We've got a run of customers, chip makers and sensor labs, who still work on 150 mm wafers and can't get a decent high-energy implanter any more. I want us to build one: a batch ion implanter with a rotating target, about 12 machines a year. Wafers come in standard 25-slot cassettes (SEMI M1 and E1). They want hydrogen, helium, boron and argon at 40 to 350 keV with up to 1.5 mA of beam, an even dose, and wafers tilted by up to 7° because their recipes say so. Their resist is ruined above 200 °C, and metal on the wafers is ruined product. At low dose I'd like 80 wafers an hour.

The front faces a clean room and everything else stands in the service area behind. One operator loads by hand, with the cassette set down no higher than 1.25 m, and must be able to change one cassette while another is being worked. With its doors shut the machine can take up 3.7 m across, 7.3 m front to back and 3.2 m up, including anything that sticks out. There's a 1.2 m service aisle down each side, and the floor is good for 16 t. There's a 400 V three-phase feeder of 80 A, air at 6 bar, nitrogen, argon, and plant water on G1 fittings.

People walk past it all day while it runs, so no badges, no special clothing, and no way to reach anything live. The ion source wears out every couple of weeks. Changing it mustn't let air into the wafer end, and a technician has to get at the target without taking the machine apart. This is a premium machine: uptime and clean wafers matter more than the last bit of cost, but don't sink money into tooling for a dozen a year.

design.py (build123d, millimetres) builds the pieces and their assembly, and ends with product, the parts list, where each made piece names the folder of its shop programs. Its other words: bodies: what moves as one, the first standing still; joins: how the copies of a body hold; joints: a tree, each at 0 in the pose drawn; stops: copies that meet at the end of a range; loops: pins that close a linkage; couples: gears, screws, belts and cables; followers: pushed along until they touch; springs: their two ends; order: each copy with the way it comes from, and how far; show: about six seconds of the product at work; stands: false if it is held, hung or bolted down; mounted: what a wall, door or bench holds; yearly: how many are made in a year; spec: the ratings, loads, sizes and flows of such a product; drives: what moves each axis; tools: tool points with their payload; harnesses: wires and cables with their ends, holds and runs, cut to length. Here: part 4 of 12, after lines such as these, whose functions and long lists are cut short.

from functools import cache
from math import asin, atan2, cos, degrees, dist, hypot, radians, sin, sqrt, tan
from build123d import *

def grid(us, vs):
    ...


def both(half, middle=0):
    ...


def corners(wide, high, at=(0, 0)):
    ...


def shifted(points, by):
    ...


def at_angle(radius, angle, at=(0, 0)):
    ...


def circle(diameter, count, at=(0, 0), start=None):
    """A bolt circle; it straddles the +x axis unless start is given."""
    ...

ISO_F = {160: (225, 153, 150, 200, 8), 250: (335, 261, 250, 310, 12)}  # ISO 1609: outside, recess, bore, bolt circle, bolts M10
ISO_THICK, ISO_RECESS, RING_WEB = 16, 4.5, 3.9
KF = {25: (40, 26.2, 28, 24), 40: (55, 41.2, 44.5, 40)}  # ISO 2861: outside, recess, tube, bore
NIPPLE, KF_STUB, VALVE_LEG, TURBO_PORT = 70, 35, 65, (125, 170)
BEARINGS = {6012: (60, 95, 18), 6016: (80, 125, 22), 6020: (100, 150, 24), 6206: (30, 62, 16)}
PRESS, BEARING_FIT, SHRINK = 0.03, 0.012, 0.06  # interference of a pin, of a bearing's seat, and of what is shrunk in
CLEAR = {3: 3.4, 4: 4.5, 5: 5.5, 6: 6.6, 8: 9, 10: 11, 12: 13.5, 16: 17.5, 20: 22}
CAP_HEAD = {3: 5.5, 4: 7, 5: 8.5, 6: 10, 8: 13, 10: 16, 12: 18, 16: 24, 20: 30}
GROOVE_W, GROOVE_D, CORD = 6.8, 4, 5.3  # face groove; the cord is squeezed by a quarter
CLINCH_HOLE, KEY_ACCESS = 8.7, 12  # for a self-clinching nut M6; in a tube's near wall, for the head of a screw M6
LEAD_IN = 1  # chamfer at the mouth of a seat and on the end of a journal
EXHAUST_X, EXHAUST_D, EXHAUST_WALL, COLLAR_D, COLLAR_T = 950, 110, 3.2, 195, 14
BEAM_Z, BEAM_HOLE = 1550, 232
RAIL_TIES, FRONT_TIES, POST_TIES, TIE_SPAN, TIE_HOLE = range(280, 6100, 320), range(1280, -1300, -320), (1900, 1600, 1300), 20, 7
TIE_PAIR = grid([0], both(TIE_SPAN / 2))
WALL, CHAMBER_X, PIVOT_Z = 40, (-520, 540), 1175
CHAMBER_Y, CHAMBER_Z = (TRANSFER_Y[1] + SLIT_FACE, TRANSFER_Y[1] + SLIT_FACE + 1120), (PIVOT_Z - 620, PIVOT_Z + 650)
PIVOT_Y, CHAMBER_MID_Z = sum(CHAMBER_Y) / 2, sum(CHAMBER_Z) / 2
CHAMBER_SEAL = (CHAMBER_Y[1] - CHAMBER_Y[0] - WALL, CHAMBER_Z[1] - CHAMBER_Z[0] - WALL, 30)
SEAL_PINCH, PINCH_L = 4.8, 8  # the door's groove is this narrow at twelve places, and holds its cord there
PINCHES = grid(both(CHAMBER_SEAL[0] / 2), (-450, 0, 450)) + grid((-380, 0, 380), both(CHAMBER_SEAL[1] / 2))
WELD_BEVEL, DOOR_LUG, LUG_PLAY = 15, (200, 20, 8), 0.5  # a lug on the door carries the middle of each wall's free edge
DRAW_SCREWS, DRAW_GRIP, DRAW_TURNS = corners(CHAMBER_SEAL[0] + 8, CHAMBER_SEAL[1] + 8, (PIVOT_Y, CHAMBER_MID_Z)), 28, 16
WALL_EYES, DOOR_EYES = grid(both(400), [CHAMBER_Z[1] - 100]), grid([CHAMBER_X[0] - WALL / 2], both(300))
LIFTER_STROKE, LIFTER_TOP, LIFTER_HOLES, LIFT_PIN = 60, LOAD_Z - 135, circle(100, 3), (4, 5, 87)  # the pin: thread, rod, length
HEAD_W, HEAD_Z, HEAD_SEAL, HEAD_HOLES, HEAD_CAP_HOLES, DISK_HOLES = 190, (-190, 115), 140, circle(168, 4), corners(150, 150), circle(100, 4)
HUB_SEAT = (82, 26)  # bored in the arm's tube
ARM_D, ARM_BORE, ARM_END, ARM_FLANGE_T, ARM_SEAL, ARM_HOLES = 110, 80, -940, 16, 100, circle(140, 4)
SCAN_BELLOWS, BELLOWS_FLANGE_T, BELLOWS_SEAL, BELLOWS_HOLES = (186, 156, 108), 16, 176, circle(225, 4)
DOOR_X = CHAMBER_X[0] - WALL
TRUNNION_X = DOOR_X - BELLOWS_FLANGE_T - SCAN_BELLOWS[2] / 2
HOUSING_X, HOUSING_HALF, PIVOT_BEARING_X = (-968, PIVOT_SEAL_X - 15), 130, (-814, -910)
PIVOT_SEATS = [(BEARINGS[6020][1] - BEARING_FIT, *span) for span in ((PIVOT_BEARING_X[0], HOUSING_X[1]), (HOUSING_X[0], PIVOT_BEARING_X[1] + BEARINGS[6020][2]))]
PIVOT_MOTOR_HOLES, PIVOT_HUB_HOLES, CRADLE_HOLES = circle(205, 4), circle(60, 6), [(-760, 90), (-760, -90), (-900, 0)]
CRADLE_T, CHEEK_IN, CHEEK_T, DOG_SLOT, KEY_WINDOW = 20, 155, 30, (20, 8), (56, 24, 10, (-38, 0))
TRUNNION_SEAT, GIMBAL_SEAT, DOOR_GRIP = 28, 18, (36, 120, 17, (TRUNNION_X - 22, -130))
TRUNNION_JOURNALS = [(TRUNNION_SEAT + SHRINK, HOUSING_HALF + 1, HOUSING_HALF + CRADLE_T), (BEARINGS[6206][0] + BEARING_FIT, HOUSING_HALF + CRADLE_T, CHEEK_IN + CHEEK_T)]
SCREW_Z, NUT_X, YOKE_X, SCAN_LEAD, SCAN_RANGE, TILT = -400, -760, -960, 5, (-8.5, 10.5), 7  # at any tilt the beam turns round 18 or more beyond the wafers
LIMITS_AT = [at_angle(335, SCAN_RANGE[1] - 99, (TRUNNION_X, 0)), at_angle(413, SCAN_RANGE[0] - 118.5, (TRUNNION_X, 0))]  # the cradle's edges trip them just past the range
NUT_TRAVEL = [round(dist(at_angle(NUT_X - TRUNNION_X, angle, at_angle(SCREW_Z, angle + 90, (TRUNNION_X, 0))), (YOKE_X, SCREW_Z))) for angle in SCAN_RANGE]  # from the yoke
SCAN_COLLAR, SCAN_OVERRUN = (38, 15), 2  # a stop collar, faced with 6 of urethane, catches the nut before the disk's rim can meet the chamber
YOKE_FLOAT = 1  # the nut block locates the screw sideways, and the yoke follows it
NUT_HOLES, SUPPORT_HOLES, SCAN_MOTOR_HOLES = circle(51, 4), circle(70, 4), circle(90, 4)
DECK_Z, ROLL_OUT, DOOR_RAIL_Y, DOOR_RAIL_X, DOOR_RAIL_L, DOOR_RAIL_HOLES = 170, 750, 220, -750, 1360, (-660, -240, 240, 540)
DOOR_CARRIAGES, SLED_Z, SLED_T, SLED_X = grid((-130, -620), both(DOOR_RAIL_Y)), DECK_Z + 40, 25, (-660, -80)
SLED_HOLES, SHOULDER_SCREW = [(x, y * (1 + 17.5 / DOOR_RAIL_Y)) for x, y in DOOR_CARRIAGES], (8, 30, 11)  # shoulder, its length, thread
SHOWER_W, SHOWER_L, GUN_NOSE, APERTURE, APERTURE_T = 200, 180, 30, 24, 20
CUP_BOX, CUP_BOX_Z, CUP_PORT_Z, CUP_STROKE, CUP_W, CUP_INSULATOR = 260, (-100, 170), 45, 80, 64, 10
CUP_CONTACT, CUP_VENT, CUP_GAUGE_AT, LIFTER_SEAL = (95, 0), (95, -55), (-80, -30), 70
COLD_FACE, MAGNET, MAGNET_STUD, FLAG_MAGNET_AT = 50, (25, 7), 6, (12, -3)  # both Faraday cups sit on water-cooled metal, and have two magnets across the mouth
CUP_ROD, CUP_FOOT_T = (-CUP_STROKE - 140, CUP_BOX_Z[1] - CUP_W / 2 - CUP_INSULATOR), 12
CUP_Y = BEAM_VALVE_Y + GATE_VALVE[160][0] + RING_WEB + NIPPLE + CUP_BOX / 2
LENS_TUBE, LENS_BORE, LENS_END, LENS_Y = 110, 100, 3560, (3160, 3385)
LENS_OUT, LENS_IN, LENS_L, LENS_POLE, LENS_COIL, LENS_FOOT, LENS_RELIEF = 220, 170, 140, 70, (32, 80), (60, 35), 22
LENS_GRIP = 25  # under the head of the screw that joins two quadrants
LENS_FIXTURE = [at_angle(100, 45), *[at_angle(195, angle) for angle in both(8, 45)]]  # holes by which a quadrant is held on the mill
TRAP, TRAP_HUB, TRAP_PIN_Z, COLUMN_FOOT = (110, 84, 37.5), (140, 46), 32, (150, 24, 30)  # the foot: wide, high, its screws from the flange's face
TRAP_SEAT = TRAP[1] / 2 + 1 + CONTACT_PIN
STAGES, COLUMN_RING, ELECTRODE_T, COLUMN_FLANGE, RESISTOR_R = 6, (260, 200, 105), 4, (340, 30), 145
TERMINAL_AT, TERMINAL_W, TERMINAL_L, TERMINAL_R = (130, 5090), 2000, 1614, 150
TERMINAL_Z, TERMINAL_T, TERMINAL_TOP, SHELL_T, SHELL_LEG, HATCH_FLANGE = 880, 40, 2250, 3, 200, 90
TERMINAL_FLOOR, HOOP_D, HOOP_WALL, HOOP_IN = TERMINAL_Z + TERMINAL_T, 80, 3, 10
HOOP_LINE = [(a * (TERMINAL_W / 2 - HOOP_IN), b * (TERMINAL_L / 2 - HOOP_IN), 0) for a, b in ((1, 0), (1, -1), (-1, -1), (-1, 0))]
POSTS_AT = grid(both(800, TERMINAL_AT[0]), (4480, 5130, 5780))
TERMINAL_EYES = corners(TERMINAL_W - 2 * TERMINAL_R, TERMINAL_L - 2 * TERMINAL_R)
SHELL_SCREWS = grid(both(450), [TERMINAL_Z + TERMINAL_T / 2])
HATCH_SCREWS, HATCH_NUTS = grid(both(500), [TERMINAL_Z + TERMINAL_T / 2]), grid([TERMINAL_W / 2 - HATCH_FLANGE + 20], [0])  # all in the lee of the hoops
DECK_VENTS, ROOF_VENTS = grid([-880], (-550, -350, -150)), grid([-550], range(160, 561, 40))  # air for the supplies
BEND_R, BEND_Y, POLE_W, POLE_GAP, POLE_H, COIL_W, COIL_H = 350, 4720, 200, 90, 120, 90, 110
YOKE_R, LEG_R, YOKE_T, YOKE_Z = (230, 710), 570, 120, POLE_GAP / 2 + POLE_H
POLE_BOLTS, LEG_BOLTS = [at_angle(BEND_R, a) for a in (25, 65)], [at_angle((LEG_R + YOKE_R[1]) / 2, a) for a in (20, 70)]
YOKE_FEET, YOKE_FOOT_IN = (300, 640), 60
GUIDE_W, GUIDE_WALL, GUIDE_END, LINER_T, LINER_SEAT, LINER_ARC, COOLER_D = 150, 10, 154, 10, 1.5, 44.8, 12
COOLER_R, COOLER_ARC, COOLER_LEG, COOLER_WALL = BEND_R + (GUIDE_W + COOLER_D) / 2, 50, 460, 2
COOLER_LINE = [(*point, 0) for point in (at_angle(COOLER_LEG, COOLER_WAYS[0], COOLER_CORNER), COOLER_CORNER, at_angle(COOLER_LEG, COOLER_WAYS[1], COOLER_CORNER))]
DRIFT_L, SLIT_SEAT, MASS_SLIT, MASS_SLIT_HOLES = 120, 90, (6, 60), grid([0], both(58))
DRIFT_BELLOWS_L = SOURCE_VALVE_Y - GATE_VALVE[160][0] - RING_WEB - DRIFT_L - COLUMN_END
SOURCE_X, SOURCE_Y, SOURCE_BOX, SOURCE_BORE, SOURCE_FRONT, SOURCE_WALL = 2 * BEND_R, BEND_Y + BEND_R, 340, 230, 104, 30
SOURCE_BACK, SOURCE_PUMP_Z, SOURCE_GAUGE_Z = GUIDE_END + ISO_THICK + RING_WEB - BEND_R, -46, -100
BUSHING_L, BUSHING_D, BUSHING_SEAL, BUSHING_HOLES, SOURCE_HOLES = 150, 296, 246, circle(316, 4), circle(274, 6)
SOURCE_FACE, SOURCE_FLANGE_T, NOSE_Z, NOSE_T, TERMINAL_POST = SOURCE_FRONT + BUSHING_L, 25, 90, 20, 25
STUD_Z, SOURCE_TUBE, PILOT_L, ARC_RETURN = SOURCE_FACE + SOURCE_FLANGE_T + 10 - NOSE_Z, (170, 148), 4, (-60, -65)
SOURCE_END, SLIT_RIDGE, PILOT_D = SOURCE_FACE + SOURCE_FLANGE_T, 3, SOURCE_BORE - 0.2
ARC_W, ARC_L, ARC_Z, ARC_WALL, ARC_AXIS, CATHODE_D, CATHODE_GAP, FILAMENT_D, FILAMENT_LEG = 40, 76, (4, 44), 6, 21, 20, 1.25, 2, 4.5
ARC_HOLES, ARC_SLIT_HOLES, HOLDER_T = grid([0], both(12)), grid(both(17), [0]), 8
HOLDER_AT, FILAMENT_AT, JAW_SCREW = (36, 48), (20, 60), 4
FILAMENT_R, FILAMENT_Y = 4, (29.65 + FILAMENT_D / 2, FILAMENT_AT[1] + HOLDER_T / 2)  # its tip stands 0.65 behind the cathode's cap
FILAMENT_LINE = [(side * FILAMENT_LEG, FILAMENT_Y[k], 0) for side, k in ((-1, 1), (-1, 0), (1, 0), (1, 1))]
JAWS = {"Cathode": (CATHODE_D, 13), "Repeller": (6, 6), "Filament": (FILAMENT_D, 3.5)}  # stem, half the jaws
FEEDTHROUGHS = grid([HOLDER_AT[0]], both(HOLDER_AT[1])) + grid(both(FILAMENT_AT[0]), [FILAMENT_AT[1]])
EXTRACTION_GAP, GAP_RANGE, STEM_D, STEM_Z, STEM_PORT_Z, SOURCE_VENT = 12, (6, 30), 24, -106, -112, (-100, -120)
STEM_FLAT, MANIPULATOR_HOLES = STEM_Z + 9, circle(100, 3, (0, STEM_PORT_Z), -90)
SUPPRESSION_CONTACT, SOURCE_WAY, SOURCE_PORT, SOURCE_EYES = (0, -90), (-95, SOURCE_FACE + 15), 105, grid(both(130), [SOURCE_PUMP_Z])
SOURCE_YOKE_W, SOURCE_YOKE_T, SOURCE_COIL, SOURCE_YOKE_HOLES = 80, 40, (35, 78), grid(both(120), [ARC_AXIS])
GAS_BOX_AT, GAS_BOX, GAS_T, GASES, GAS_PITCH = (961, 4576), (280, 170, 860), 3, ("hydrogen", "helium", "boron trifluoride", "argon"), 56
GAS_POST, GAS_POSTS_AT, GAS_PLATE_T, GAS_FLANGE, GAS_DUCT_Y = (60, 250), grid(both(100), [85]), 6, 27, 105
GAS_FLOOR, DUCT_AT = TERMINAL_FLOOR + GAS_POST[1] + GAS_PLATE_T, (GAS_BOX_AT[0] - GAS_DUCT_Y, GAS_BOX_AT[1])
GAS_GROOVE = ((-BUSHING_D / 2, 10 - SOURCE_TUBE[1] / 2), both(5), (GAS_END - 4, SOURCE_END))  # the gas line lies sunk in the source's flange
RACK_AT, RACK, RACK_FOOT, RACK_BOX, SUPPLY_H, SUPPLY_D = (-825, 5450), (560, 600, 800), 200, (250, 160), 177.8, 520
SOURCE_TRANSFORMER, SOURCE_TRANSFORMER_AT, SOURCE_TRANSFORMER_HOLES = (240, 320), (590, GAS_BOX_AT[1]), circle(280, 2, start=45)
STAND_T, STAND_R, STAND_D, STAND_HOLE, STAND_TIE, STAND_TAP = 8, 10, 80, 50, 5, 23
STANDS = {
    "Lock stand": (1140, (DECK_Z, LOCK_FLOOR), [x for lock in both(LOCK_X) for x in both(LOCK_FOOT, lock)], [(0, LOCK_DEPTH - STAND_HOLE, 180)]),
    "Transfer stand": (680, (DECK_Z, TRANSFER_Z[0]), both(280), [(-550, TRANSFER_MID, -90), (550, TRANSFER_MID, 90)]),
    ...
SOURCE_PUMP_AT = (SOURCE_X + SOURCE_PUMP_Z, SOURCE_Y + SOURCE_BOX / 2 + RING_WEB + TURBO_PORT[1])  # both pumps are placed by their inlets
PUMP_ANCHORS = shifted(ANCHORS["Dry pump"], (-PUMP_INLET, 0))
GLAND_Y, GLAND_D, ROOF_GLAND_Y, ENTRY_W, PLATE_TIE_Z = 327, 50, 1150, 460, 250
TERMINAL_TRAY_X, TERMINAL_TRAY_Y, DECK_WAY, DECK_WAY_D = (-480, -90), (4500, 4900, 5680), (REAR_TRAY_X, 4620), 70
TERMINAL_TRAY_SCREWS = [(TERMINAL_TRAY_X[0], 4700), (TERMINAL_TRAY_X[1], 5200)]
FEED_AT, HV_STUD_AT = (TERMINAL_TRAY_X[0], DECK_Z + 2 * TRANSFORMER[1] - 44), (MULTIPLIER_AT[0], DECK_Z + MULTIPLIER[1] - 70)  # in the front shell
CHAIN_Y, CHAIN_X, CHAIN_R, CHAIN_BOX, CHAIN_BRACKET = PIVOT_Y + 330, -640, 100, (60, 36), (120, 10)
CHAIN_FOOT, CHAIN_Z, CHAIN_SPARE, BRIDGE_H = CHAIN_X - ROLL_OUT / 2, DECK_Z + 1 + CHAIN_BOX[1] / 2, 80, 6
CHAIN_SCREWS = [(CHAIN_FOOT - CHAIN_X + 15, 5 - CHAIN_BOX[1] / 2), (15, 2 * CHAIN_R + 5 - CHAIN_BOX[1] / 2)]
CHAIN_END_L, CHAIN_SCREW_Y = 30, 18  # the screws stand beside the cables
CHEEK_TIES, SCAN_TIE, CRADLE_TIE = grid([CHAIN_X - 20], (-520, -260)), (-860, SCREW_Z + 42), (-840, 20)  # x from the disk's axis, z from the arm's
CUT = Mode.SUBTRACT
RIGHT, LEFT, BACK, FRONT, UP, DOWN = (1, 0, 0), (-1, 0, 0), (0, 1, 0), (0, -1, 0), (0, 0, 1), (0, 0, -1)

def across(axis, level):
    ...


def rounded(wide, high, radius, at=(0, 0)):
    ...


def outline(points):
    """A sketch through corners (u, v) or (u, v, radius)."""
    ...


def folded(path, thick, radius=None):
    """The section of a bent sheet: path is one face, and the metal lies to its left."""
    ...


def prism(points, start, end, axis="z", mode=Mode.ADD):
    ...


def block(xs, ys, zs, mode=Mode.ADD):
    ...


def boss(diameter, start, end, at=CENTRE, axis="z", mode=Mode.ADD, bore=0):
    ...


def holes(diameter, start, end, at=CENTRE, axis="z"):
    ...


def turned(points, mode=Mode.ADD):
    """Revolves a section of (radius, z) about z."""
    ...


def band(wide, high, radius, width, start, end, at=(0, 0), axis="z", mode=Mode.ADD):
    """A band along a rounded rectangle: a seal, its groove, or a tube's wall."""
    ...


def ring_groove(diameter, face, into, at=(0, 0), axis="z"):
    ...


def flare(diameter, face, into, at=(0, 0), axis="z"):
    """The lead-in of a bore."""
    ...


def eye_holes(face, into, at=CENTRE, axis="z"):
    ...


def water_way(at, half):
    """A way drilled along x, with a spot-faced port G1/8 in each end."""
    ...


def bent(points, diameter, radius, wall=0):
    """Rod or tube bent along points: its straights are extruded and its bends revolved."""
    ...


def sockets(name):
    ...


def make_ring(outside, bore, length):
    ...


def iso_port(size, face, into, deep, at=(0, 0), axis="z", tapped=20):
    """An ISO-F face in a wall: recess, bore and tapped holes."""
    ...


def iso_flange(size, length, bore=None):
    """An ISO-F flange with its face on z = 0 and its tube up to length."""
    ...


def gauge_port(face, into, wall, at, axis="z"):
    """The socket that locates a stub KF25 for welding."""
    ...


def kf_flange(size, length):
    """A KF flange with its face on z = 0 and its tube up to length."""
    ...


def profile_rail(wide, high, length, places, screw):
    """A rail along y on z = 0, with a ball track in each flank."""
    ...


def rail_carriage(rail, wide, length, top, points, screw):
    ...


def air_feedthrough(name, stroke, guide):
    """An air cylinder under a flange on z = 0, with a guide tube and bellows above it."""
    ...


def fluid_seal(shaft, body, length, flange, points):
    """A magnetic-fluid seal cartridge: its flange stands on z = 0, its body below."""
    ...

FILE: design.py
@cache
def make_shaft_nut(bore, outside, thick):
    with BuildPart() as p:
        boss(outside, 0, thick, bore=bore)
        holes(7, 0, thick, circle(outside, 4))
    return p.part


# ---- Scan arm, pivot and scan drive ----
@cache
def make_arm_flange():
    with BuildPart() as p:
        boss(164, -ARM_FLANGE_T, 0, bore=ARM_BORE)
        ring_groove(ARM_SEAL, 0, -1)
        holes(CLEAR[10], -ARM_FLANGE_T, 0, ARM_HOLES)
    return p.part


@cache
def make_scan_arm():
    start, shoulder, seat = -HEAD_W / 2 - ARM_FLANGE_T, PIVOT_BEARING_X[0] + BEARINGS[6020][2], (BEARINGS[6020][0] + BEARING_FIT) / 2
    with BuildPart() as p:
        turned([(ARM_BORE / 2, ARM_END), (seat, ARM_END), (seat, shoulder), (ARM_D / 2, shoulder), (ARM_D / 2, start), (ARM_BORE / 2, start)])
        holes(HUB_SEAT[0], ARM_END, ARM_END + HUB_SEAT[1])
        block(both(ARM_D), both(DOG_SLOT[0] / 2), (ARM_END, ARM_END + DOG_SLOT[1]), CUT)  # for the hub's driving dogs
    return p.part


@cache
def make_pivot_hub():
    with BuildPart() as p:
        boss(98, -12, 7.5)
        for side in (-1, 1):
            block(both(50), (side * 9.98, side * 50), (0, 7.5), CUT)
        boss(HUB_SEAT[0] - 0.04, 0, 24)  # it slides in, and the dogs drive
        chamfer(p.faces().sort_by(Axis.Z)[-1].edges(), LEAD_IN)
        holes(7, 0, 24, corners(77.4, 2 * 9.98 + 7))  # relief at the dogs' roots
        holes(42, -12, 24)
        holes(CLEAR[8], -12, 24, PIVOT_HUB_HOLES)
        holes(14, 4, 24, PIVOT_HUB_HOLES)
    return p.part


@cache
def make_bellows_flange():
    with BuildPart() as p:
        boss(250, -BELLOWS_FLANGE_T, 0, bore=SCAN_BELLOWS[1])
        ring_groove(BELLOWS_SEAL, 0, -1)
        holes(CLEAR[8], -BELLOWS_FLANGE_T, 0, BELLOWS_HOLES)
    return p.part


@cache
def make_scan_bellows():
    return make_ring(*SCAN_BELLOWS)


@cache
def make_pivot_seal():
    return fluid_seal(ARM_D, 150, HOUSING_X[1] - PIVOT_BEARING_X[0] - BEARINGS[6020][2], 250, BELLOWS_HOLES)


@cache
def make_pivot_housing():
    with BuildPart() as p:
        prism(rounded(2 * HOUSING_HALF, 2 * HOUSING_HALF, 20), *HOUSING_X, "x")
        holes(136, *HOUSING_X, axis="x")
        for seat in PIVOT_SEATS:
            holes(*seat, axis="x")
        for face, into in zip(HOUSING_X, (1, -1)):
            flare(PIVOT_SEATS[0][0], face, into, axis="x")
        eye_holes(HOUSING_HALF, -1, [(sum(HOUSING_X) / 2, 0)])
        holes(8, HOUSING_X[1] - 20, HOUSING_X[1], BELLOWS_HOLES, "x")
        holes(8, HOUSING_X[0], HOUSING_X[0] + 20, PIVOT_MOTOR_HOLES, "x")
        for side in (-1, 1):
            holes(12, side * HOUSING_HALF, side * (HOUSING_HALF - 28), CRADLE_HOLES, "y")
    return p.part


@cache
def make_pivot_motor():
    with BuildPart() as p:
        boss(225, 0, 15)
        boss(175, 15, 150)
        boss(149.9, -8, 0)
        holes(110.1, -8, 40)
        holes(45, 40, 150)
        holes(CLEAR[8], 0, 15, PIVOT_MOTOR_HOLES)
        sockets("Pivot motor")
    return p.part


@cache
def make_pivot_motor_output():
    with BuildPart() as p:
        boss(110, -16, 40, bore=45)
        holes(8, -16, 0, PIVOT_HUB_HOLES)
    return p.part


def cradle_plate(side):
    """A bell crank from the trunnion to the ball nut; side is that of its counterbores."""
    with BuildPart() as p:
        prism([(TRUNNION_X + 42, -45, 30), (TRUNNION_X + 42, 45, 30), (-730, 120, 30), (-930, 120, 20), (-930, -60, 30), (NUT_X - 38, SCREW_Z - 35, 25),
             (NUT_X + 38, SCREW_Z - 35, 25)], *both(CRADLE_T / 2), "y")
        holes(TRUNNION_SEAT, *both(CRADLE_T / 2), [(TRUNNION_X, 0)], "y")
        holes(26, *both(CRADLE_T / 2), [(NUT_X, SCREW_Z)], "y")
        holes(CLEAR[12], *both(CRADLE_T / 2), CRADLE_HOLES, "y")
        holes(20, side * (CRADLE_T / 2 - 12), side * CRADLE_T / 2, CRADLE_HOLES, "y")
        if side > 0:  # for a cable tie
            holes(TIE_HOLE, *both(CRADLE_T / 2), shifted(TIE_PAIR, CRADLE_TIE), "y")
            prism(rounded(12, TIE_SPAN + 12, 5.5, CRADLE_TIE), -CRADLE_T / 2, 0, "y", CUT)
    return p.part


@cache
def make_front_cradle():
    return cradle_plate(-1)


@cache
def make_rear_cradle():
    return cradle_plate(1)


def door_lug(side, half):
    """Its section, with a lead-in toward the wall at half."""
    (_, wide, high), x, edge = DOOR_LUG, CHAMBER_X[0], half - LUG_PLAY
    return [(x + u, side * (edge - v)) for u, v in ((0, 0), (high - 3, 0), (high, 3), (high, wide), (0, wide))]


@cache
def make_chamber_door():
    wide, high, radius = CHAMBER_SEAL
    with BuildSketch() as groove:
        RectangleRounded(wide + GROOVE_W, high + GROOVE_W, radius + GROOVE_W / 2)
        RectangleRounded(wide - GROOVE_W, high - GROOVE_W, radius - GROOVE_W / 2, mode=CUT)
        with Locations(*PINCHES):
            Rectangle(PINCH_L, PINCH_L, mode=CUT)
        fillet(groove.vertices(Select.LAST), 3)
    with BuildPart() as p:
        block((DOOR_X, CHAMBER_X[0]), both((CHAMBER_Y[1] - CHAMBER_Y[0]) / 2), [z - PIVOT_Z for z in CHAMBER_Z])
        extrude(across("x", CHAMBER_X[0]) * Pos(0, CHAMBER_MID_Z - PIVOT_Z) * groove.sketch, GROOVE_D, dir=LEFT, mode=CUT)
        band(*CHAMBER_SEAL, SEAL_PINCH, CHAMBER_X[0] - GROOVE_D, CHAMBER_X[0], (0, CHAMBER_MID_Z - PIVOT_Z), "x", CUT)
        for side in (-1, 1):
            prism(door_lug(side, (wide - WALL) / 2), *both(DOOR_LUG[0] / 2))
            prism(shifted(door_lug(side, (high - WALL) / 2), (0, CHAMBER_MID_Z - PIVOT_Z)), *both(DOOR_LUG[0] / 2), "y")
        for d, grip in ((CLEAR[8], 0), (15, DRAW_GRIP)):
            holes(d, DOOR_X, CHAMBER_X[0] - grip, shifted(DRAW_SCREWS, (-PIVOT_Y, -PIVOT_Z)), "x")
        holes(164, DOOR_X, CHAMBER_X[0], axis="x")
        holes(8, DOOR_X, DOOR_X + 20, BELLOWS_HOLES, "x")
        eye_holes(CHAMBER_Z[1] - PIVOT_Z, -1, DOOR_EYES)
    return p.part


def cheek(side):
    """Carries a trunnion and the scan drive's yoke, and stands on the sled; side is that of its bearing."""
    foot = SLED_Z + SLED_T - PIVOT_Z
    with BuildPart() as p:
        prism([(DOOR_X, 260), (DOOR_X - 30, 260), (TRUNNION_X - 70, 40, 30), (TRUNNION_X - 70, -200, 60), (YOKE_X - 45, SCREW_Z + 45, 30),
             (YOKE_X - 45, SCREW_Z - 60, 30), (SLED_X[0], foot), (-300, foot), (-300, foot + 40), (DOOR_X, CHAMBER_Z[0] - PIVOT_Z - 20, 30)], *both(CHEEK_T / 2), "y")
        holes(54, *both(CHEEK_T / 2), [(TRUNNION_X, 0)], "y")
        holes(BEARINGS[6206][1] - BEARING_FIT, side * (CHEEK_T / 2 - 16), side * CHEEK_T / 2, [(TRUNNION_X, 0)], "y")
        holes(26, *both(CHEEK_T / 2), [(YOKE_X, SCREW_Z), (NUT_X, SCREW_Z)], "y")  # the yoke's bush; the way in for the nut block's pin
        prism(rounded(*DOOR_GRIP), *both(CHEEK_T / 2), "y", CUT)  # for the hand that rolls the door out
        if side > 0:
            holes(TIE_HOLE, *both(CHEEK_T / 2), [(x + u, z) for x, z in CHEEK_TIES for u in both(TIE_SPAN / 2)] + shifted(TIE_PAIR, SCAN_TIE), "y")
            holes(12, *both(CHEEK_T / 2), LIMITS_AT, "y")
    return p.part


@cache
def make_front_cheek():
    return cheek(-1)


@cache
def make_rear_cheek():
    return cheek(1)


@cache
def make_limit_switch():
    with BuildPart() as p:
        boss(12, -CHEEK_T - 3, 14)
        prism(circle(17 / cos(radians(30)), 6), 0, 4)
        sockets("Limit switch")
    return p.part


@cache
def make_chain_bracket():
    wide, thick = CHAIN_BRACKET
    with BuildPart() as p:
        prism([(-wide / 2, CHEEK_IN + CHEEK_T + PIVOT_Y - CHAIN_Y), (wide / 2, CHEEK_IN + CHEEK_T + PIVOT_Y - CHAIN_Y), (wide / 2, 40, 10), (-wide / 2, 40, 10)], -thick, 0)
        holes(thick, -thick, 0, shifted(TIE_PAIR, (-30, 0)))
        holes(6, -thick, 0, [(CHAIN_SCREWS[1][0], CHAIN_SCREW_Y)])
    return p.part

@cache
def make_drag_chain():
    (wide, high), pitch = CHAIN_BOX, 45
    side = lambda half: [(CHAIN_FOOT - CHAIN_X, -half), (CHAIN_SPARE + CHAIN_R + half, -half, CHAIN_R + half - 0.01),
                         (CHAIN_SPARE + CHAIN_R + half, 2 * CHAIN_R + half, CHAIN_R + half - 0.01), (CHAIN_END_L, 2 * CHAIN_R + half), (CHAIN_END_L, 2 * CHAIN_R - half),
                         (CHAIN_SPARE + CHAIN_R - half, 2 * CHAIN_R - half, CHAIN_R - half - 0.01), (CHAIN_SPARE + CHAIN_R - half, half, CHAIN_R - half - 0.01),
                         (CHAIN_FOOT - CHAIN_X, half)]
    with BuildPart() as p:
        prism(side(high / 2), *both(wide / 2), "y")
        prism(side(high / 2 - 5), *both(wide / 2 - 5), "y", CUT)
        with Locations(*[Pos(x, 0, 0) for x in range(CHAIN_SPARE, round(CHAIN_FOOT - CHAIN_X) + pitch, -pitch)],
                       *[Pos(CHAIN_SPARE, 0, CHAIN_R) * Rot(0, -turn, 0) * Pos(0, 0, -CHAIN_R) for turn in range(26, 181, 26)]):
            Box(pitch / 2, wide - 10, high + 4, mode=CUT)
        x, z = CHAIN_SCREWS[0]
        holes(CLEAR[6], z - 5, z, [(x, CHAIN_SCREW_Y)])
        holes(12, z, z + high, [(x, CHAIN_SCREW_Y)])
    return p.part


def make_drag_chain_end():
    (wide, high), (x, z) = CHAIN_BOX, CHAIN_SCREWS[1]
    with BuildPart() as p:
        prism(rounded(wide, high, 0, (0, 2 * CHAIN_R)), 0, CHAIN_END_L, "x")
        prism(rounded(wide - 10, high, 0, (0, 2 * CHAIN_R + 5)), 0, CHAIN_END_L, "x", CUT)
        holes(CLEAR[6], z - 5, z, [(x, CHAIN_SCREW_Y)])
    return p.part


@cache
def make_door_sled():
    with BuildPart() as p:
        prism(rounded(SLED_X[1] - SLED_X[0], 2 * DOOR_RAIL_Y + 80, 10, (sum(SLED_X) / 2, 0)), 0, SLED_T)
        holes(SHOULDER_SCREW[0] + 2, 0, SLED_T, SLED_HOLES)
    return p.part


@cache
def make_shoulder_screw():
    d, long, threaded = SHOULDER_SCREW
    with BuildPart() as p:
        boss(6, -threaded, 0)
        boss(d, 0, long)
        boss(13, long, long + 5.5)
        prism(circle(4 / cos(radians(30)), 6), long + 2.2, long + 5.5, mode=CUT)
    return p.part


@cache
def make_door_rail():
    return profile_rail(23, 22, DOOR_RAIL_L, DOOR_RAIL_HOLES, 6)


@cache
def make_door_carriage():
    return rail_carriage((23, 22), 48, 60, 40, grid(both(17.5), [0]), 6)


@cache
def make_clamp_carriage():
    with BuildPart() as p:
        add(make_door_carriage())
        boss(14, 24, 62, [(0, 20)], "x")
        block((50, 62), (-7, 70), (16, 24))  # the lever
    return p.part


@cache
def make_door_buffer():
    with BuildPart() as p:
        boss(30, 0, 60)
        boss(10, -12, 0)
    return p.part


@cache
def make_trunnion_pin():
    with BuildPart() as p:
        for journal in TRUNNION_JOURNALS:
            boss(*journal)
        chamfer(p.faces().sort_by(Axis.Z)[0].edges(), LEAD_IN)
        boss(38, CHEEK_IN + CHEEK_T, CHEEK_IN + CHEEK_T + 6)
    return p.part


@cache
def make_gimbal_pin():
    with BuildPart() as p:
        turned([(0, -25), *grid([(GIMBAL_SEAT + 0.05) / 2], (-25, 0)), (9.98, 0), (9.98, 22), (0, 22)])
        ends = p.faces().sort_by(Axis.Z)
        chamfer(ends[0].edges() + ends[-1].edges(), LEAD_IN)
    return p.part


@cache
def make_nut_block():
    half = HOUSING_HALF - 0.1
    with BuildPart() as p:
        block(both(20), both(half), both(35))
        holes(40, -20, 20, axis="x")
        holes(6, -20, -4, NUT_HOLES, "x")
        for side in (-1, 1):
            holes(GIMBAL_SEAT, side * half, side * (half - 26), axis="y")
    return p.part


@cache
def make_scan_yoke():
    half = CHEEK_IN - YOKE_FLOAT
    with BuildPart() as p:
        prism([(40, -50), (40, 50), (22, 50, 15), (22, half), (-22, half), (-22, 50, 15), (-80, 50), (-80, -50), (-22, -50, 15), (-22, -half), (22, -half),
               (22, -50, 15)], -45, 45)
        holes(57, -80, 40, axis="x")
        holes(70, -80, -76, axis="x")
        holes(6, 22, 40, SUPPORT_HOLES, "x")
        holes(6, -80, -64, SCAN_MOTOR_HOLES, "x")
        prism(rounded(*KEY_WINDOW), 0, 45, mode=CUT)  # for the coupling's key
        for side in (-1, 1):
            holes(GIMBAL_SEAT, side * half, side * (half - 26), axis="y")
    return p.part


@cache
def make_scan_spindle():
    collar, long = SCAN_COLLAR
    near, far = NUT_TRAVEL[0] - 70 - SCAN_OVERRUN, NUT_TRAVEL[1] - 20 + SCAN_OVERRUN  # where the nut's two faces land
    with BuildPart() as p:
        turned([(0, -70), (8.5, -70), (8.5, -42), (10 + BEARING_FIT / 2, -42), (10 + BEARING_FIT / 2, 24), (12.5, 24), (12.5, 275), (0, 275)])
        boss(collar, near - long, near)
        boss(collar, far, far + long)
    return p.part


@cache
def make_scan_nut():
    with BuildPart() as p:
        boss(62, -10, 0)
        boss(40, 0, 40)
        holes(25.1, -10, 40)
        holes(CLEAR[6], -10, 0, NUT_HOLES)
    return p.part


@cache
def make_spindle_support():
    with BuildPart() as p:
        prism(rounded(68, 68, 8), 0, 22)
        boss(57, -30, 0)
        holes(32.1, -30, 22)
        holes(CLEAR[6], 0, 22, SUPPORT_HOLES)
        holes(11, 12, 22, SUPPORT_HOLES)
    return p.part


@cache
def make_scan_coupling():
    with BuildPart() as p:
        turned([(9.5, 0), (24.5, 0), (24.5, 22), (21, 22), (21, 37), (24.5, 37), (24.5, 59), (8.5, 59), (8.5, 37), (19, 37), (19, 22), (9.5, 22)])
    return p.part


@cache
def make_scan_motor():
    with BuildPart() as p:
        prism(rounded(80, 80, 6), -8, 0)
        prism(circle(82, 8), -150, -8)
        block(both(15), (30, 52), (-140, -95))
        boss(70, 0, 3)
        holes(19.1, -100, 3)
        holes(CLEAR[6], -8, 0, SCAN_MOTOR_HOLES)
        sockets("Scan motor")
    return p.part


# ---- Beam line ----
@cache
def make_shower_housing():
    with BuildPart() as p:
        prism(rounded(SHOWER_W, SHOWER_W, 12), *both(SHOWER_L / 2), "y")
        holes(ISO_F[160][2], *both(SHOWER_L / 2), axis="y")
        holes(KF[40][3], *both(SHOWER_W / 2), axis="x")
    return p.part


@cache
def make_shower_liner():
    """Its aperture limits the size of the beam on the disk."""
    with BuildPart() as p:
        boss(ISO_F[160][2] - 0.2, *both(SHOWER_L / 2), axis="y", bore=APERTURE)
        holes(126, -SHOWER_L / 2, SHOWER_L / 2 - APERTURE_T, axis="y")
        holes(GUN_NOSE + 0.2, *both(SHOWER_W / 2), axis="x")
    return p.part


@cache
def make_plasma_gun():
    nose = 60 - SHOWER_W / 2 - KF_STUB - RING_WEB
    with BuildPart() as p:
        kf_flange(40, 28)
        turned([(0, nose), (GUN_NOSE / 2, nose), (GUN_NOSE / 2, 28), (35, 28), (35, 110, 4), (0, 110)])
        holes(4, nose, nose + 20)
        sockets("Plasma gun")
    return p.part


@cache
def make_cup_housing():
    half, (low, top) = CUP_BOX / 2, CUP_BOX_Z
    with BuildPart() as p:
        block(both(half), both(half), CUP_BOX_Z)
        holes(ISO_F[160][2], -half, half - 30, axis="y")
        holes(LENS_BORE, 0, half, axis="y")
        iso_port(160, half, -1, half + 45, (0, CUP_PORT_Z), "x")
        holes(52, CUP_PORT_Z, top)
        ring_groove(LIFTER_SEAL, top, -1)
        holes(8, top - 20, top, LIFTER_HOLES)
        holes(12, top - 22, top, [CUP_CONTACT, CUP_VENT])
        holes(9, CUP_PORT_Z, top, [CUP_CONTACT, CUP_VENT])
        gauge_port(-half, 1, half, CUP_GAUGE_AT, "x")
        holes(12, low, low + STAND_TAP, grid(STANDS["Cup stand"][2], [0]))
    return p.part


@cache
def make_cup_cylinder():
    with BuildPart() as p:
        add(air_feedthrough("Cup cylinder", CUP_STROKE, CUP_ROD[1] - CUP_FOOT_T - CUP_STROKE))
        holes(16.1, *CUP_ROD)
    return p.part


@cache
def make_cup_rod():
    """Water runs down the through rod to its copper foot, and back."""
    head, sole = CUP_ROD
    with BuildPart() as p:
        block(both(15), both(15), (head - 20, head))
        boss(16, head, sole)
        boss(COLD_FACE, sole - CUP_FOOT_T, sole)
        holes(8, sole - CUP_FOOT_T, sole)
    return p.part


@cache
def make_cup_insulator():
    with BuildPart() as p:
        boss(COLD_FACE, 0, CUP_INSULATOR)
        boss(8, -10, CUP_INSULATOR + 10)
    return p.part


@cache
def make_flag_cup():
    with BuildPart() as p:
        prism(rounded(CUP_W, CUP_W, 8), -25, 25, "y")
        holes(48, -13, 25, [(0, -3)], "y")
        holes(8, 0, CUP_W / 2)
        holes(4, *both(CUP_W / 2), [FLAG_MAGNET_AT], "x")
    return p.part


@cache
def make_cup_magnet():
    with BuildPart() as p:
        boss(MAGNET[0], 0, MAGNET[1])
        boss(4, -MAGNET_STUD, 0)
    return p.part


@cache
def make_lens_tube():
    return make_ring(LENS_TUBE, LENS_BORE, LENS_END - TRAP_HUB[1] - CUP_Y - CUP_BOX / 2)


@cache
def make_lens_flange():
    """Its foot carries the column's earthed end, and its hub holds the electron trap."""
    (hub, length), (wide, high, screws_z) = TRAP_HUB, COLUMN_FOOT
    with BuildPart() as p:
        prism([at_angle(ISO_F[160][0] / 2 - 0.5, -12), at_angle(ISO_F[160][0] / 2 - 0.5, -168), *grid(both(wide / 2), [high - LENS_OUT])], 0, ISO_THICK)
        iso_flange(160, ISO_THICK, LENS_BORE)
        block(both(wide / 2), (-LENS_OUT, high - LENS_OUT), (0, length))
        prism([(-hub / 2, -hub / 2, 65), (hub / 2, -hub / 2, 65), (hub / 2, 25, 40), (15, TRAP_SEAT), (-15, TRAP_SEAT), (-hub / 2, 25, 40)], ISO_THICK, length)
        holes(LENS_BORE, 0, length)
        holes(TRAP[0], 0, ISO_RECESS + TRAP[2])
        holes(12, TRAP_SEAT - 22, TRAP_SEAT, [(0, TRAP_PIN_Z)], "y")
        holes(9, 0, TRAP_SEAT, [(0, TRAP_PIN_Z)], "y")
        holes(12, -LENS_OUT, high - LENS_OUT, grid(both(LENS_FOOT[0]), [screws_z]), "y")
    return p.part


@cache
def make_electron_trap():
    """Metallised in its bore and its contact hole. At -4 kV it keeps electrons from running back up the column and making X-rays."""
    with BuildPart() as p:
        boss(TRAP[0] - 0.2, ISO_RECESS, ISO_RECESS + TRAP[2], bore=TRAP[1])
        holes(4, 0, TRAP[0] / 2, [(0, TRAP_PIN_Z)], "y")
    return p.part


@cache
def make_lens_quadrant():
    """A quarter of a quadrupole's yoke with its pole; z runs along the beam."""
    pole = lambda u, v: at_angle(u, 135, at_angle(v, 45))
    half, flat, middle = LENS_POLE / 2, tan(radians(22.5)), (LENS_OUT + LENS_IN) / 2
    with BuildPart() as p:
        prism([(LENS_IN, 0), (LENS_OUT, 0), (LENS_OUT, LENS_OUT * flat), (LENS_OUT * flat, LENS_OUT), (0, LENS_OUT), (0, LENS_IN), (LENS_IN * flat, LENS_IN),
               pole(half, LENS_IN), pole(half, 69), (*pole(0, 49), 60), pole(-half, 69), pole(-half, LENS_IN), (LENS_IN, LENS_IN * flat)], *both(LENS_L / 2))
        reach = LENS_RELIEF / 2 - 0.5  # the cutter runs out in the corners, so that the coil lies flat
        roots = [at_angle(reach, -45, (half, LENS_IN)), at_angle(reach, -112.5, (LENS_IN * flat, LENS_IN))]
        holes(LENS_RELIEF, *both(LENS_L / 2), [pole(side * u, v) for u, v in roots for side in (-1, 1)])
        holes(CLEAR[10], *both(LENS_L / 2), LENS_FIXTURE)
        holes(CLEAR[16], 0, LENS_GRIP, [(middle, 0)], "y")
        holes(CAP_HEAD[16] + 1, LENS_GRIP, LENS_OUT, [(middle, 0)], "y")
        holes(16, 0, 28, [(middle, 0)], "x")
        for axis in "xy":
            holes(12, LENS_OUT - STAND_TAP, LENS_OUT, [LENS_FOOT], axis)  # for the stand, or an eye bolt
    return p.part


@cache
def make_lens_coil():
    wide, high = LENS_COIL
    with BuildPart() as p:
        band(LENS_POLE + 6 + wide, LENS_L + 6 + wide, 8 + wide / 2, wide, LENS_IN - high, LENS_IN, axis="x")
    return p.part


@cache
def make_column_flange():
    outside, thick = COLUMN_FLANGE
    with BuildPart() as p:
        turned([(0, 0), (outside / 2, 0, 12), (outside / 2, thick, 12), (0, thick)])
        iso_port(160, 0, 1, thick - 6)
        holes(LENS_BORE, 0, thick)
        holes(CLEAR[4], thick - 4, thick, [(0, RESISTOR_R)])
    return p.part


@cache
def make_column_ring():
    return make_ring(*COLUMN_RING)


@cache
def make_column_electrode():
    """Its lip screens the ceramic from the beam; its rim is a corona ring."""
    t = ELECTRODE_T
    with BuildPart() as p:
        turned([(45, -25, 2), (50, -25, 2), (50, 0, 4), (158, 0), (158, -8, 4), (178, -8, 9), (178, t + 8, 9), (158, t + 8, 4), (158, t), (50, t, 4), (50, t + 25, 2),
             (45, t + 25, 2)])
        holes(CLEAR[4], 0, t, [(0, RESISTOR_R)])
    return p.part


@cache
def make_grading_resistor():
    """Its tips stand in the holes of two plates; the upper one, with its shoulder, is sprung and goes 6 in."""
    with BuildPart() as p:
        boss(14, 0, COLUMN_RING[2] - 6)
        boss(9, 0, COLUMN_RING[2])
        boss(CLEAR[4] - 0.1, -1.8, COLUMN_RING[2] + 1.8)
    return p.part


# ---- Terminal ----
@cache
def make_post_insulator():
    length, sheds = TERMINAL_Z - DECK_Z, 9
    with BuildPart() as p:
        turned([(0, -12), (10, -12), (10, 0), (60, 0), (60, 60), (45, 70),
                *[point for k in range(sheds) for z in [100 + k * (length - 220) / (sheds - 1)] for point in ((45, z), (85, z), (85, z + 6), (45, z + 20))],
                (45, length - 70), (60, length - 60), (60, length), (0, length)])
        holes(16, length - 30, length)
    return p.part


@cache
def make_terminal_deck():
    own = lambda points: [(x - TERMINAL_AT[0], y - TERMINAL_AT[1]) for x, y in points]
    with BuildPart() as p:
        prism(rounded(TERMINAL_W, TERMINAL_L, TERMINAL_R), TERMINAL_Z, TERMINAL_FLOOR)
        holes(CLEAR[16], TERMINAL_Z, TERMINAL_FLOOR, own(POSTS_AT))
        holes(26, TERMINAL_FLOOR - 17, TERMINAL_FLOOR, own(POSTS_AT))
        holes(12, TERMINAL_FLOOR - 28, TERMINAL_FLOOR, own(stand_holes("Analyser stand") + grid([RACK_AT[0] + RACK[1] / 2], both(RACK_FOOT, RACK_AT[1]))
                                                           + [(GAS_BOX_AT[0] - y, GAS_BOX_AT[1] + x) for x, y in GAS_POSTS_AT] + shifted(PUMP_ANCHORS, SOURCE_PUMP_AT)
                                                           + shifted(SOURCE_TRANSFORMER_HOLES, SOURCE_TRANSFORMER_AT)))
        holes(120, TERMINAL_Z, TERMINAL_FLOOR, DECK_VENTS)
        holes(6, TERMINAL_FLOOR - 16, TERMINAL_FLOOR, own(TERMINAL_TRAY_SCREWS))
        holes(DECK_WAY_D, TERMINAL_Z, TERMINAL_FLOOR, own([DECK_WAY]))  # for the water hoses and the fibres
        eye_holes(TERMINAL_FLOOR, -1, TERMINAL_EYES)
        for side in (-1, 1):
            holes(6, side * TERMINAL_L / 2, side * (TERMINAL_L / 2 - 20), SHELL_SCREWS, "y")
            holes(6, side * TERMINAL_W / 2, side * (TERMINAL_W / 2 - 20), HATCH_SCREWS, "x")
    return p.part


def terminal_shell():
    x, y = TERMINAL_W / 2, TERMINAL_L / 2
    prism(folded([(x, SHELL_LEG - y), (x, -y), (-x, -y), (-x, SHELL_LEG - y)], SHELL_T, TERMINAL_R), TERMINAL_Z, TERMINAL_TOP)
    holes(CLEAR[6], -y - SHELL_T, -y, SHELL_SCREWS, "y")


@cache
def make_front_shell():
    with BuildPart() as p:
        terminal_shell()
        holes(BEAM_HOLE, -TERMINAL_L, 0, [(-TERMINAL_AT[0], BEAM_Z)], "y")
        for d, at in ((GLAND_D + 0.2, FEED_AT), (5, HV_STUD_AT)):
            holes(d, -TERMINAL_L, 0, shifted([at], (-TERMINAL_AT[0], 0)), "y")
    return p.part


@cache
def make_rear_shell():
    with BuildPart() as p:
        terminal_shell()
    return p.part


@cache
def make_terminal_hatch():
    """It lies flush between the shells, and shows the wall no edge: its screws and hand holds are beside the hoops."""
    x, half = TERMINAL_W / 2 + SHELL_T, TERMINAL_L / 2 - SHELL_LEG - 1
    with BuildPart() as p:
        prism(folded([(x, TERMINAL_Z), (x, TERMINAL_TOP), (TERMINAL_W / 2 - HATCH_FLANGE, TERMINAL_TOP)], SHELL_T), -half, half, "y")
        holes(CLEAR[6], x - SHELL_T, x, HATCH_SCREWS, "x")
        holes(CLINCH_HOLE, TERMINAL_TOP - SHELL_T, TERMINAL_TOP, HATCH_NUTS)
        for y in both(300):
            prism(rounded(110, 24, 11, (y, TERMINAL_FLOOR + 14)), x - SHELL_T, x, "x", CUT)
    return p.part


@cache
def make_terminal_roof():
    with BuildPart() as p:
        prism(rounded(TERMINAL_W + 2 * SHELL_T, TERMINAL_L + 2 * SHELL_T, TERMINAL_R + SHELL_T), 0, SHELL_T)
        holes(EXHAUST_D + 0.4, 0, SHELL_T, [(DUCT_AT[0] - TERMINAL_AT[0], DUCT_AT[1] - TERMINAL_AT[1])])
        holes(CLEAR[6], 0, SHELL_T, [(side * x, y) for x, y in HATCH_NUTS for side in (-1, 1)])
        for at in ROOF_VENTS:
            prism(rounded(400, 20, 9, at), 0, SHELL_T, mode=CUT)
    return p.part


@cache
def make_corona_hoop():
    with BuildPart() as p:
        bent(HOOP_LINE, HOOP_D, 2 * HOOP_D, HOOP_WALL)
    return p.part


# ---- Analyser ----
def sector(radii, low, top, angle=90):
    revolve(Plane.XZ * outline([(radii[0], low), (radii[1], low), (radii[1], top), (radii[0], top)]), Axis.Z, angle)


@cache
def make_analyser_pole():
    with BuildPart() as p:
        sector(both(POLE_W / 2, BEND_R), POLE_GAP / 2, YOKE_Z)
        holes(20, YOKE_Z - 40, YOKE_Z, POLE_BOLTS)
    return p.part


@cache
def make_analyser_coil():
    with BuildSketch() as pole:
        Circle(BEND_R + POLE_W / 2)
        Circle(BEND_R - POLE_W / 2, mode=CUT)
        Rectangle(2 * BEND_R, 2 * BEND_R, align=Align.MIN, mode=Mode.INTERSECT)
    with BuildPart() as p:
        with BuildSketch(Plane.XY.offset(YOKE_Z - COIL_H)):
            offset(pole.sketch, COIL_W + 10, mode=Mode.ADD)
            offset(pole.sketch, 10, mode=CUT)
        extrude(amount=COIL_H)
    return p.part


@cache
def make_analyser_yoke():
    top = YOKE_Z + YOKE_T
    with BuildPart() as p:
        sector(YOKE_R, YOKE_Z, top)
        holes(CLEAR[20], YOKE_Z, top, POLE_BOLTS + LEG_BOLTS)
        holes(33, top - 21, top, POLE_BOLTS + LEG_BOLTS)
        holes(12, top - 25, top, grid(YOKE_FEET, [YOKE_FOOT_IN]) + grid([YOKE_FOOT_IN], YOKE_FEET))  # for the stands, or eye bolts
    return p.part


@cache
def make_analyser_leg():
    with BuildPart() as p:
        sector((LEG_R, YOKE_R[1]), -YOKE_Z, YOKE_Z)
        for side in (-1, 1):
            holes(20, side * YOKE_Z, side * (YOKE_Z - 40), LEG_BOLTS)
    return p.part


@cache
def make_guide_half():
    track = lambda a, b: [(a, -GUIDE_END), (b, -GUIDE_END), (b, b, b), (-GUIDE_END, b), (-GUIDE_END, a), (a, a, a)]
    room, floor = both(GUIDE_W / 2 - GUIDE_WALL, BEND_R), POLE_GAP / 2 - GUIDE_WALL
    with BuildPart() as p:
        prism(track(*both(GUIDE_W / 2, BEND_R)), 0, POLE_GAP / 2)
        prism(track(*room), 0, floor, mode=CUT)
        prism(track(room[1] - LINER_T - 1, room[1]), floor, floor + LINER_SEAT, mode=CUT)
    return p.part


@cache
def make_guide_liner():
    """It takes the ions that are too heavy for the bend. Lifted from its groove, it comes out through either end of the guide."""
    wall, floor = BEND_R + GUIDE_W / 2 - GUIDE_WALL - 0.3, POLE_GAP / 2 - GUIDE_WALL
    with BuildPart() as p:
        sector((wall - LINER_T, wall), -floor - LINER_SEAT, floor - LINER_SEAT - 1, LINER_ARC)
    return p.part


@cache
def make_guide_cooler():
    with BuildPart() as p:
        bent(COOLER_LINE, COOLER_D, COOLER_R, COOLER_WALL)
    return p.part


@cache
def make_guide_flange():
    with BuildPart() as p:
        iso_flange(160, ISO_THICK, 60)
        prism(rounded(GUIDE_W - 2 * GUIDE_WALL, POLE_GAP - 2 * GUIDE_WALL, 6), 0, ISO_THICK, mode=CUT)
    return p.part


@cache
def make_drift_tube():
    """A spigot centres it on the column's flange. The slit comes out through the bellows."""
    spigot, bore = ISO_F[160][1] / 2 - 0.1, ISO_F[160][2] / 2
    with BuildPart() as p:
        turned([(bore - 5, -PILOT_L), (spigot, -PILOT_L), (spigot, 0), (bore + 8, 0), (bore + 8, DRIFT_L), (bore, DRIFT_L), (bore, SLIT_SEAT), (40, SLIT_SEAT),
                (40, SLIT_SEAT - 20), (bore - 5, SLIT_SEAT - 20)])
        holes(6, SLIT_SEAT - 20, SLIT_SEAT, MASS_SLIT_HOLES)
    return p.part


@cache
def make_drift_bellows():
    outside, folds = ISO_F[160][2] + 16, 7
    pitch = (DRIFT_BELLOWS_L - ISO_THICK - 12) / folds
    with BuildPart() as p:
        iso_flange(160, DRIFT_BELLOWS_L)
        for k in range(folds):
            boss(outside, *both(pitch / 4, ISO_THICK + 6 + (k + 0.5) * pitch), mode=CUT, bore=outside - 13)
    return p.part


@cache
def make_mass_slit():
    with BuildPart() as p:
        boss(146, -10, 0)
        prism(rounded(*MASS_SLIT, 2.5), -10, 0, mode=CUT)
        holes(CLEAR[6], -10, 0, MASS_SLIT_HOLES)
    return p.part


# ---- Ion source ----
@cache
def make_source_chamber():
    half, floor = SOURCE_BOX / 2, SOURCE_BACK + SOURCE_WALL
    with BuildPart() as p:
        block(both(half), both(half), (SOURCE_BACK, SOURCE_FRONT))
        holes(SOURCE_BORE, floor, SOURCE_FRONT)
        iso_port(160, SOURCE_BACK, 1, SOURCE_WALL)
        iso_port(160, half, -1, half, (0, SOURCE_PUMP_Z), "x")
        gauge_port(-half, 1, half, (0, SOURCE_GAUGE_Z), "x")
        holes(10, -half, 25 - half, SOURCE_YOKE_HOLES, "x")
        holes(12, -half, 22 - half, [SUPPRESSION_CONTACT], "y")
        holes(9, -half, 0, [SUPPRESSION_CONTACT], "y")
        eye_holes(half, -1, SOURCE_EYES, "y")
        holes(52, 0, half, [(0, STEM_PORT_Z)], "y")
        ring_groove(LIFTER_SEAL, half, -1, (0, STEM_PORT_Z), "y")
        holes(8, half - 20, half, MANIPULATOR_HOLES, "y")
        holes(12, half - 22, half, [SOURCE_VENT], "y")
        holes(9, 0, half, [SOURCE_VENT], "y")
        ring_groove(BUSHING_SEAL, SOURCE_FRONT, -1)
        holes(8, SOURCE_FRONT - 29, SOURCE_FRONT, BUSHING_HOLES)
    return p.part


@cache
def make_source_bushing():
    rim, neck, pilot = BUSHING_D / 2, SOURCE_BORE / 2 + 17, PILOT_D / 2
    with BuildPart() as p:
        turned([(SOURCE_BORE / 2, 14), (pilot - 6, 8), (pilot - 6, -PILOT_L), (pilot, -PILOT_L), (pilot, 0), (SOURCE_BOX / 2, 0), (SOURCE_BOX / 2, 20), (neck, 20, 5),
                *[point for z in (39, 67, 95) for point in ((neck, z, 5), (rim, z, 4), (rim, z + 10, 4), (neck, z + 10, 5))],
                (neck, BUSHING_L - 30, 5), (rim, BUSHING_L - 30), (rim, BUSHING_L), (SOURCE_BORE / 2, BUSHING_L)])
        holes(CLEAR[8], 0, 20, BUSHING_HOLES)
        holes(8, BUSHING_L - 24, BUSHING_L, SOURCE_HOLES)
    return p.part


@cache
def make_source_body():
    """A pilot centres it in the bushing. Its thick aluminium wall takes the arc chamber's heat to the water, at 0.16 K/W."""
    (outside, inside), inner, pilot = (d / 2 for d in SOURCE_TUBE), NOSE_Z + NOSE_T, PILOT_D / 2
    with BuildPart() as p:
        turned([(2, NOSE_Z), (outside, NOSE_Z, 8), (outside, SOURCE_FACE - PILOT_L, 4), (pilot - LEAD_IN, SOURCE_FACE - PILOT_L), (pilot, SOURCE_FACE - PILOT_L + LEAD_IN),
                (pilot, SOURCE_FACE), (BUSHING_D / 2, SOURCE_FACE), (BUSHING_D / 2, SOURCE_END, 3), (inside, SOURCE_END, 6), (inside, inner), (2, inner)])
        ring_groove(BUSHING_SEAL, SOURCE_FACE, 1)
        holes(CLEAR[8], SOURCE_FACE, SOURCE_END, SOURCE_HOLES)
        holes(15, SOURCE_FACE + 12, SOURCE_END, SOURCE_HOLES)
        holes(12, NOSE_Z, inner, FEEDTHROUGHS)
        holes(8, inner - 12, inner)
        block(*GAS_GROOVE, CUT)
        holes(5, SOURCE_END - 12, SOURCE_END, [ARC_RETURN])
        water_way(SOURCE_WAY, SOURCE_PORT)
        holes(4, NOSE_Z, NOSE_Z + 12, ARC_HOLES)
    return p.part


@cache
def make_source_feedthrough():
    with BuildPart() as p:
        boss(10, -TERMINAL_POST, 0)
        boss(12, 0, STUD_Z - 20)
        prism(circle(18, 6), NOSE_T, NOSE_T + 6)
        boss(6, STUD_Z - 20, STUD_Z)
        holes(4, -TERMINAL_POST, 10 - TERMINAL_POST)
    return p.part


@cache
def make_arc_post():
    with BuildPart() as p:
        prism(rounded(20, 36, 4), ARC_Z[1], NOSE_Z)
        holes(4, ARC_Z[1], NOSE_Z)  # gas
        holes(CLEAR[4], ARC_Z[1], NOSE_Z, ARC_HOLES)
    return p.part


@cache
def make_arc_chamber():
    with BuildPart() as p:
        block(both(ARC_W / 2), both(ARC_L / 2), ARC_Z)
        prism(rounded(ARC_W - 2 * ARC_WALL, ARC_L - 2 * ARC_WALL, 2), ARC_Z[0], ARC_Z[1] - ARC_WALL, mode=CUT)
        holes(CATHODE_D + 2 * CATHODE_GAP, 0, ARC_L / 2, [(0, ARC_AXIS)], "y")
        holes(10, -ARC_L / 2, 0, [(0, ARC_AXIS)], "y")
        holes(4, *ARC_Z)  # gas
        holes(CLEAR[4], *ARC_Z, ARC_HOLES)
        holes(3, ARC_Z[0], ARC_Z[0] + 8, ARC_SLIT_HOLES)
    return p.part


@cache
def make_arc_slit():
    """The slit lies in a Pierce bevel, whose ridges screen the screws' heads."""
    half = [(0, 2), (12, -SLIT_RIDGE), (14, -SLIT_RIDGE), (14, 0), (ARC_W / 2, 0), (ARC_W / 2, ARC_Z[0])]
    with BuildPart() as p:
        prism(half + [(-x, z) for x, z in half[:0:-1]], *both(ARC_L / 2), "y")
        prism(rounded(3, 40, 1.2), -SLIT_RIDGE, ARC_Z[0], mode=CUT)
        holes(CLEAR[3], 0, ARC_Z[0], ARC_SLIT_HOLES)
    return p.part


@cache
def make_cathode():
    with BuildPart() as p:
        boss(CATHODE_D, 26, HOLDER_AT[1] + HOLDER_T / 2, axis="y")
        holes(CATHODE_D - 4, 29, HOLDER_AT[1] + HOLDER_T / 2, axis="y")
    return p.part


@cache
def make_filament():
    with BuildPart() as p:
        bent(FILAMENT_LINE, FILAMENT_D, FILAMENT_R)
    return p.part


@cache
def make_repeller():
    with BuildPart() as p:
        boss(24, -29, -26, axis="y")
        boss(JAWS["Repeller"][0], -HOLDER_AT[1] - HOLDER_T / 2, -29, axis="y")
    return p.part


def jaw_seat(half):
    return 10 - min(half, 6)
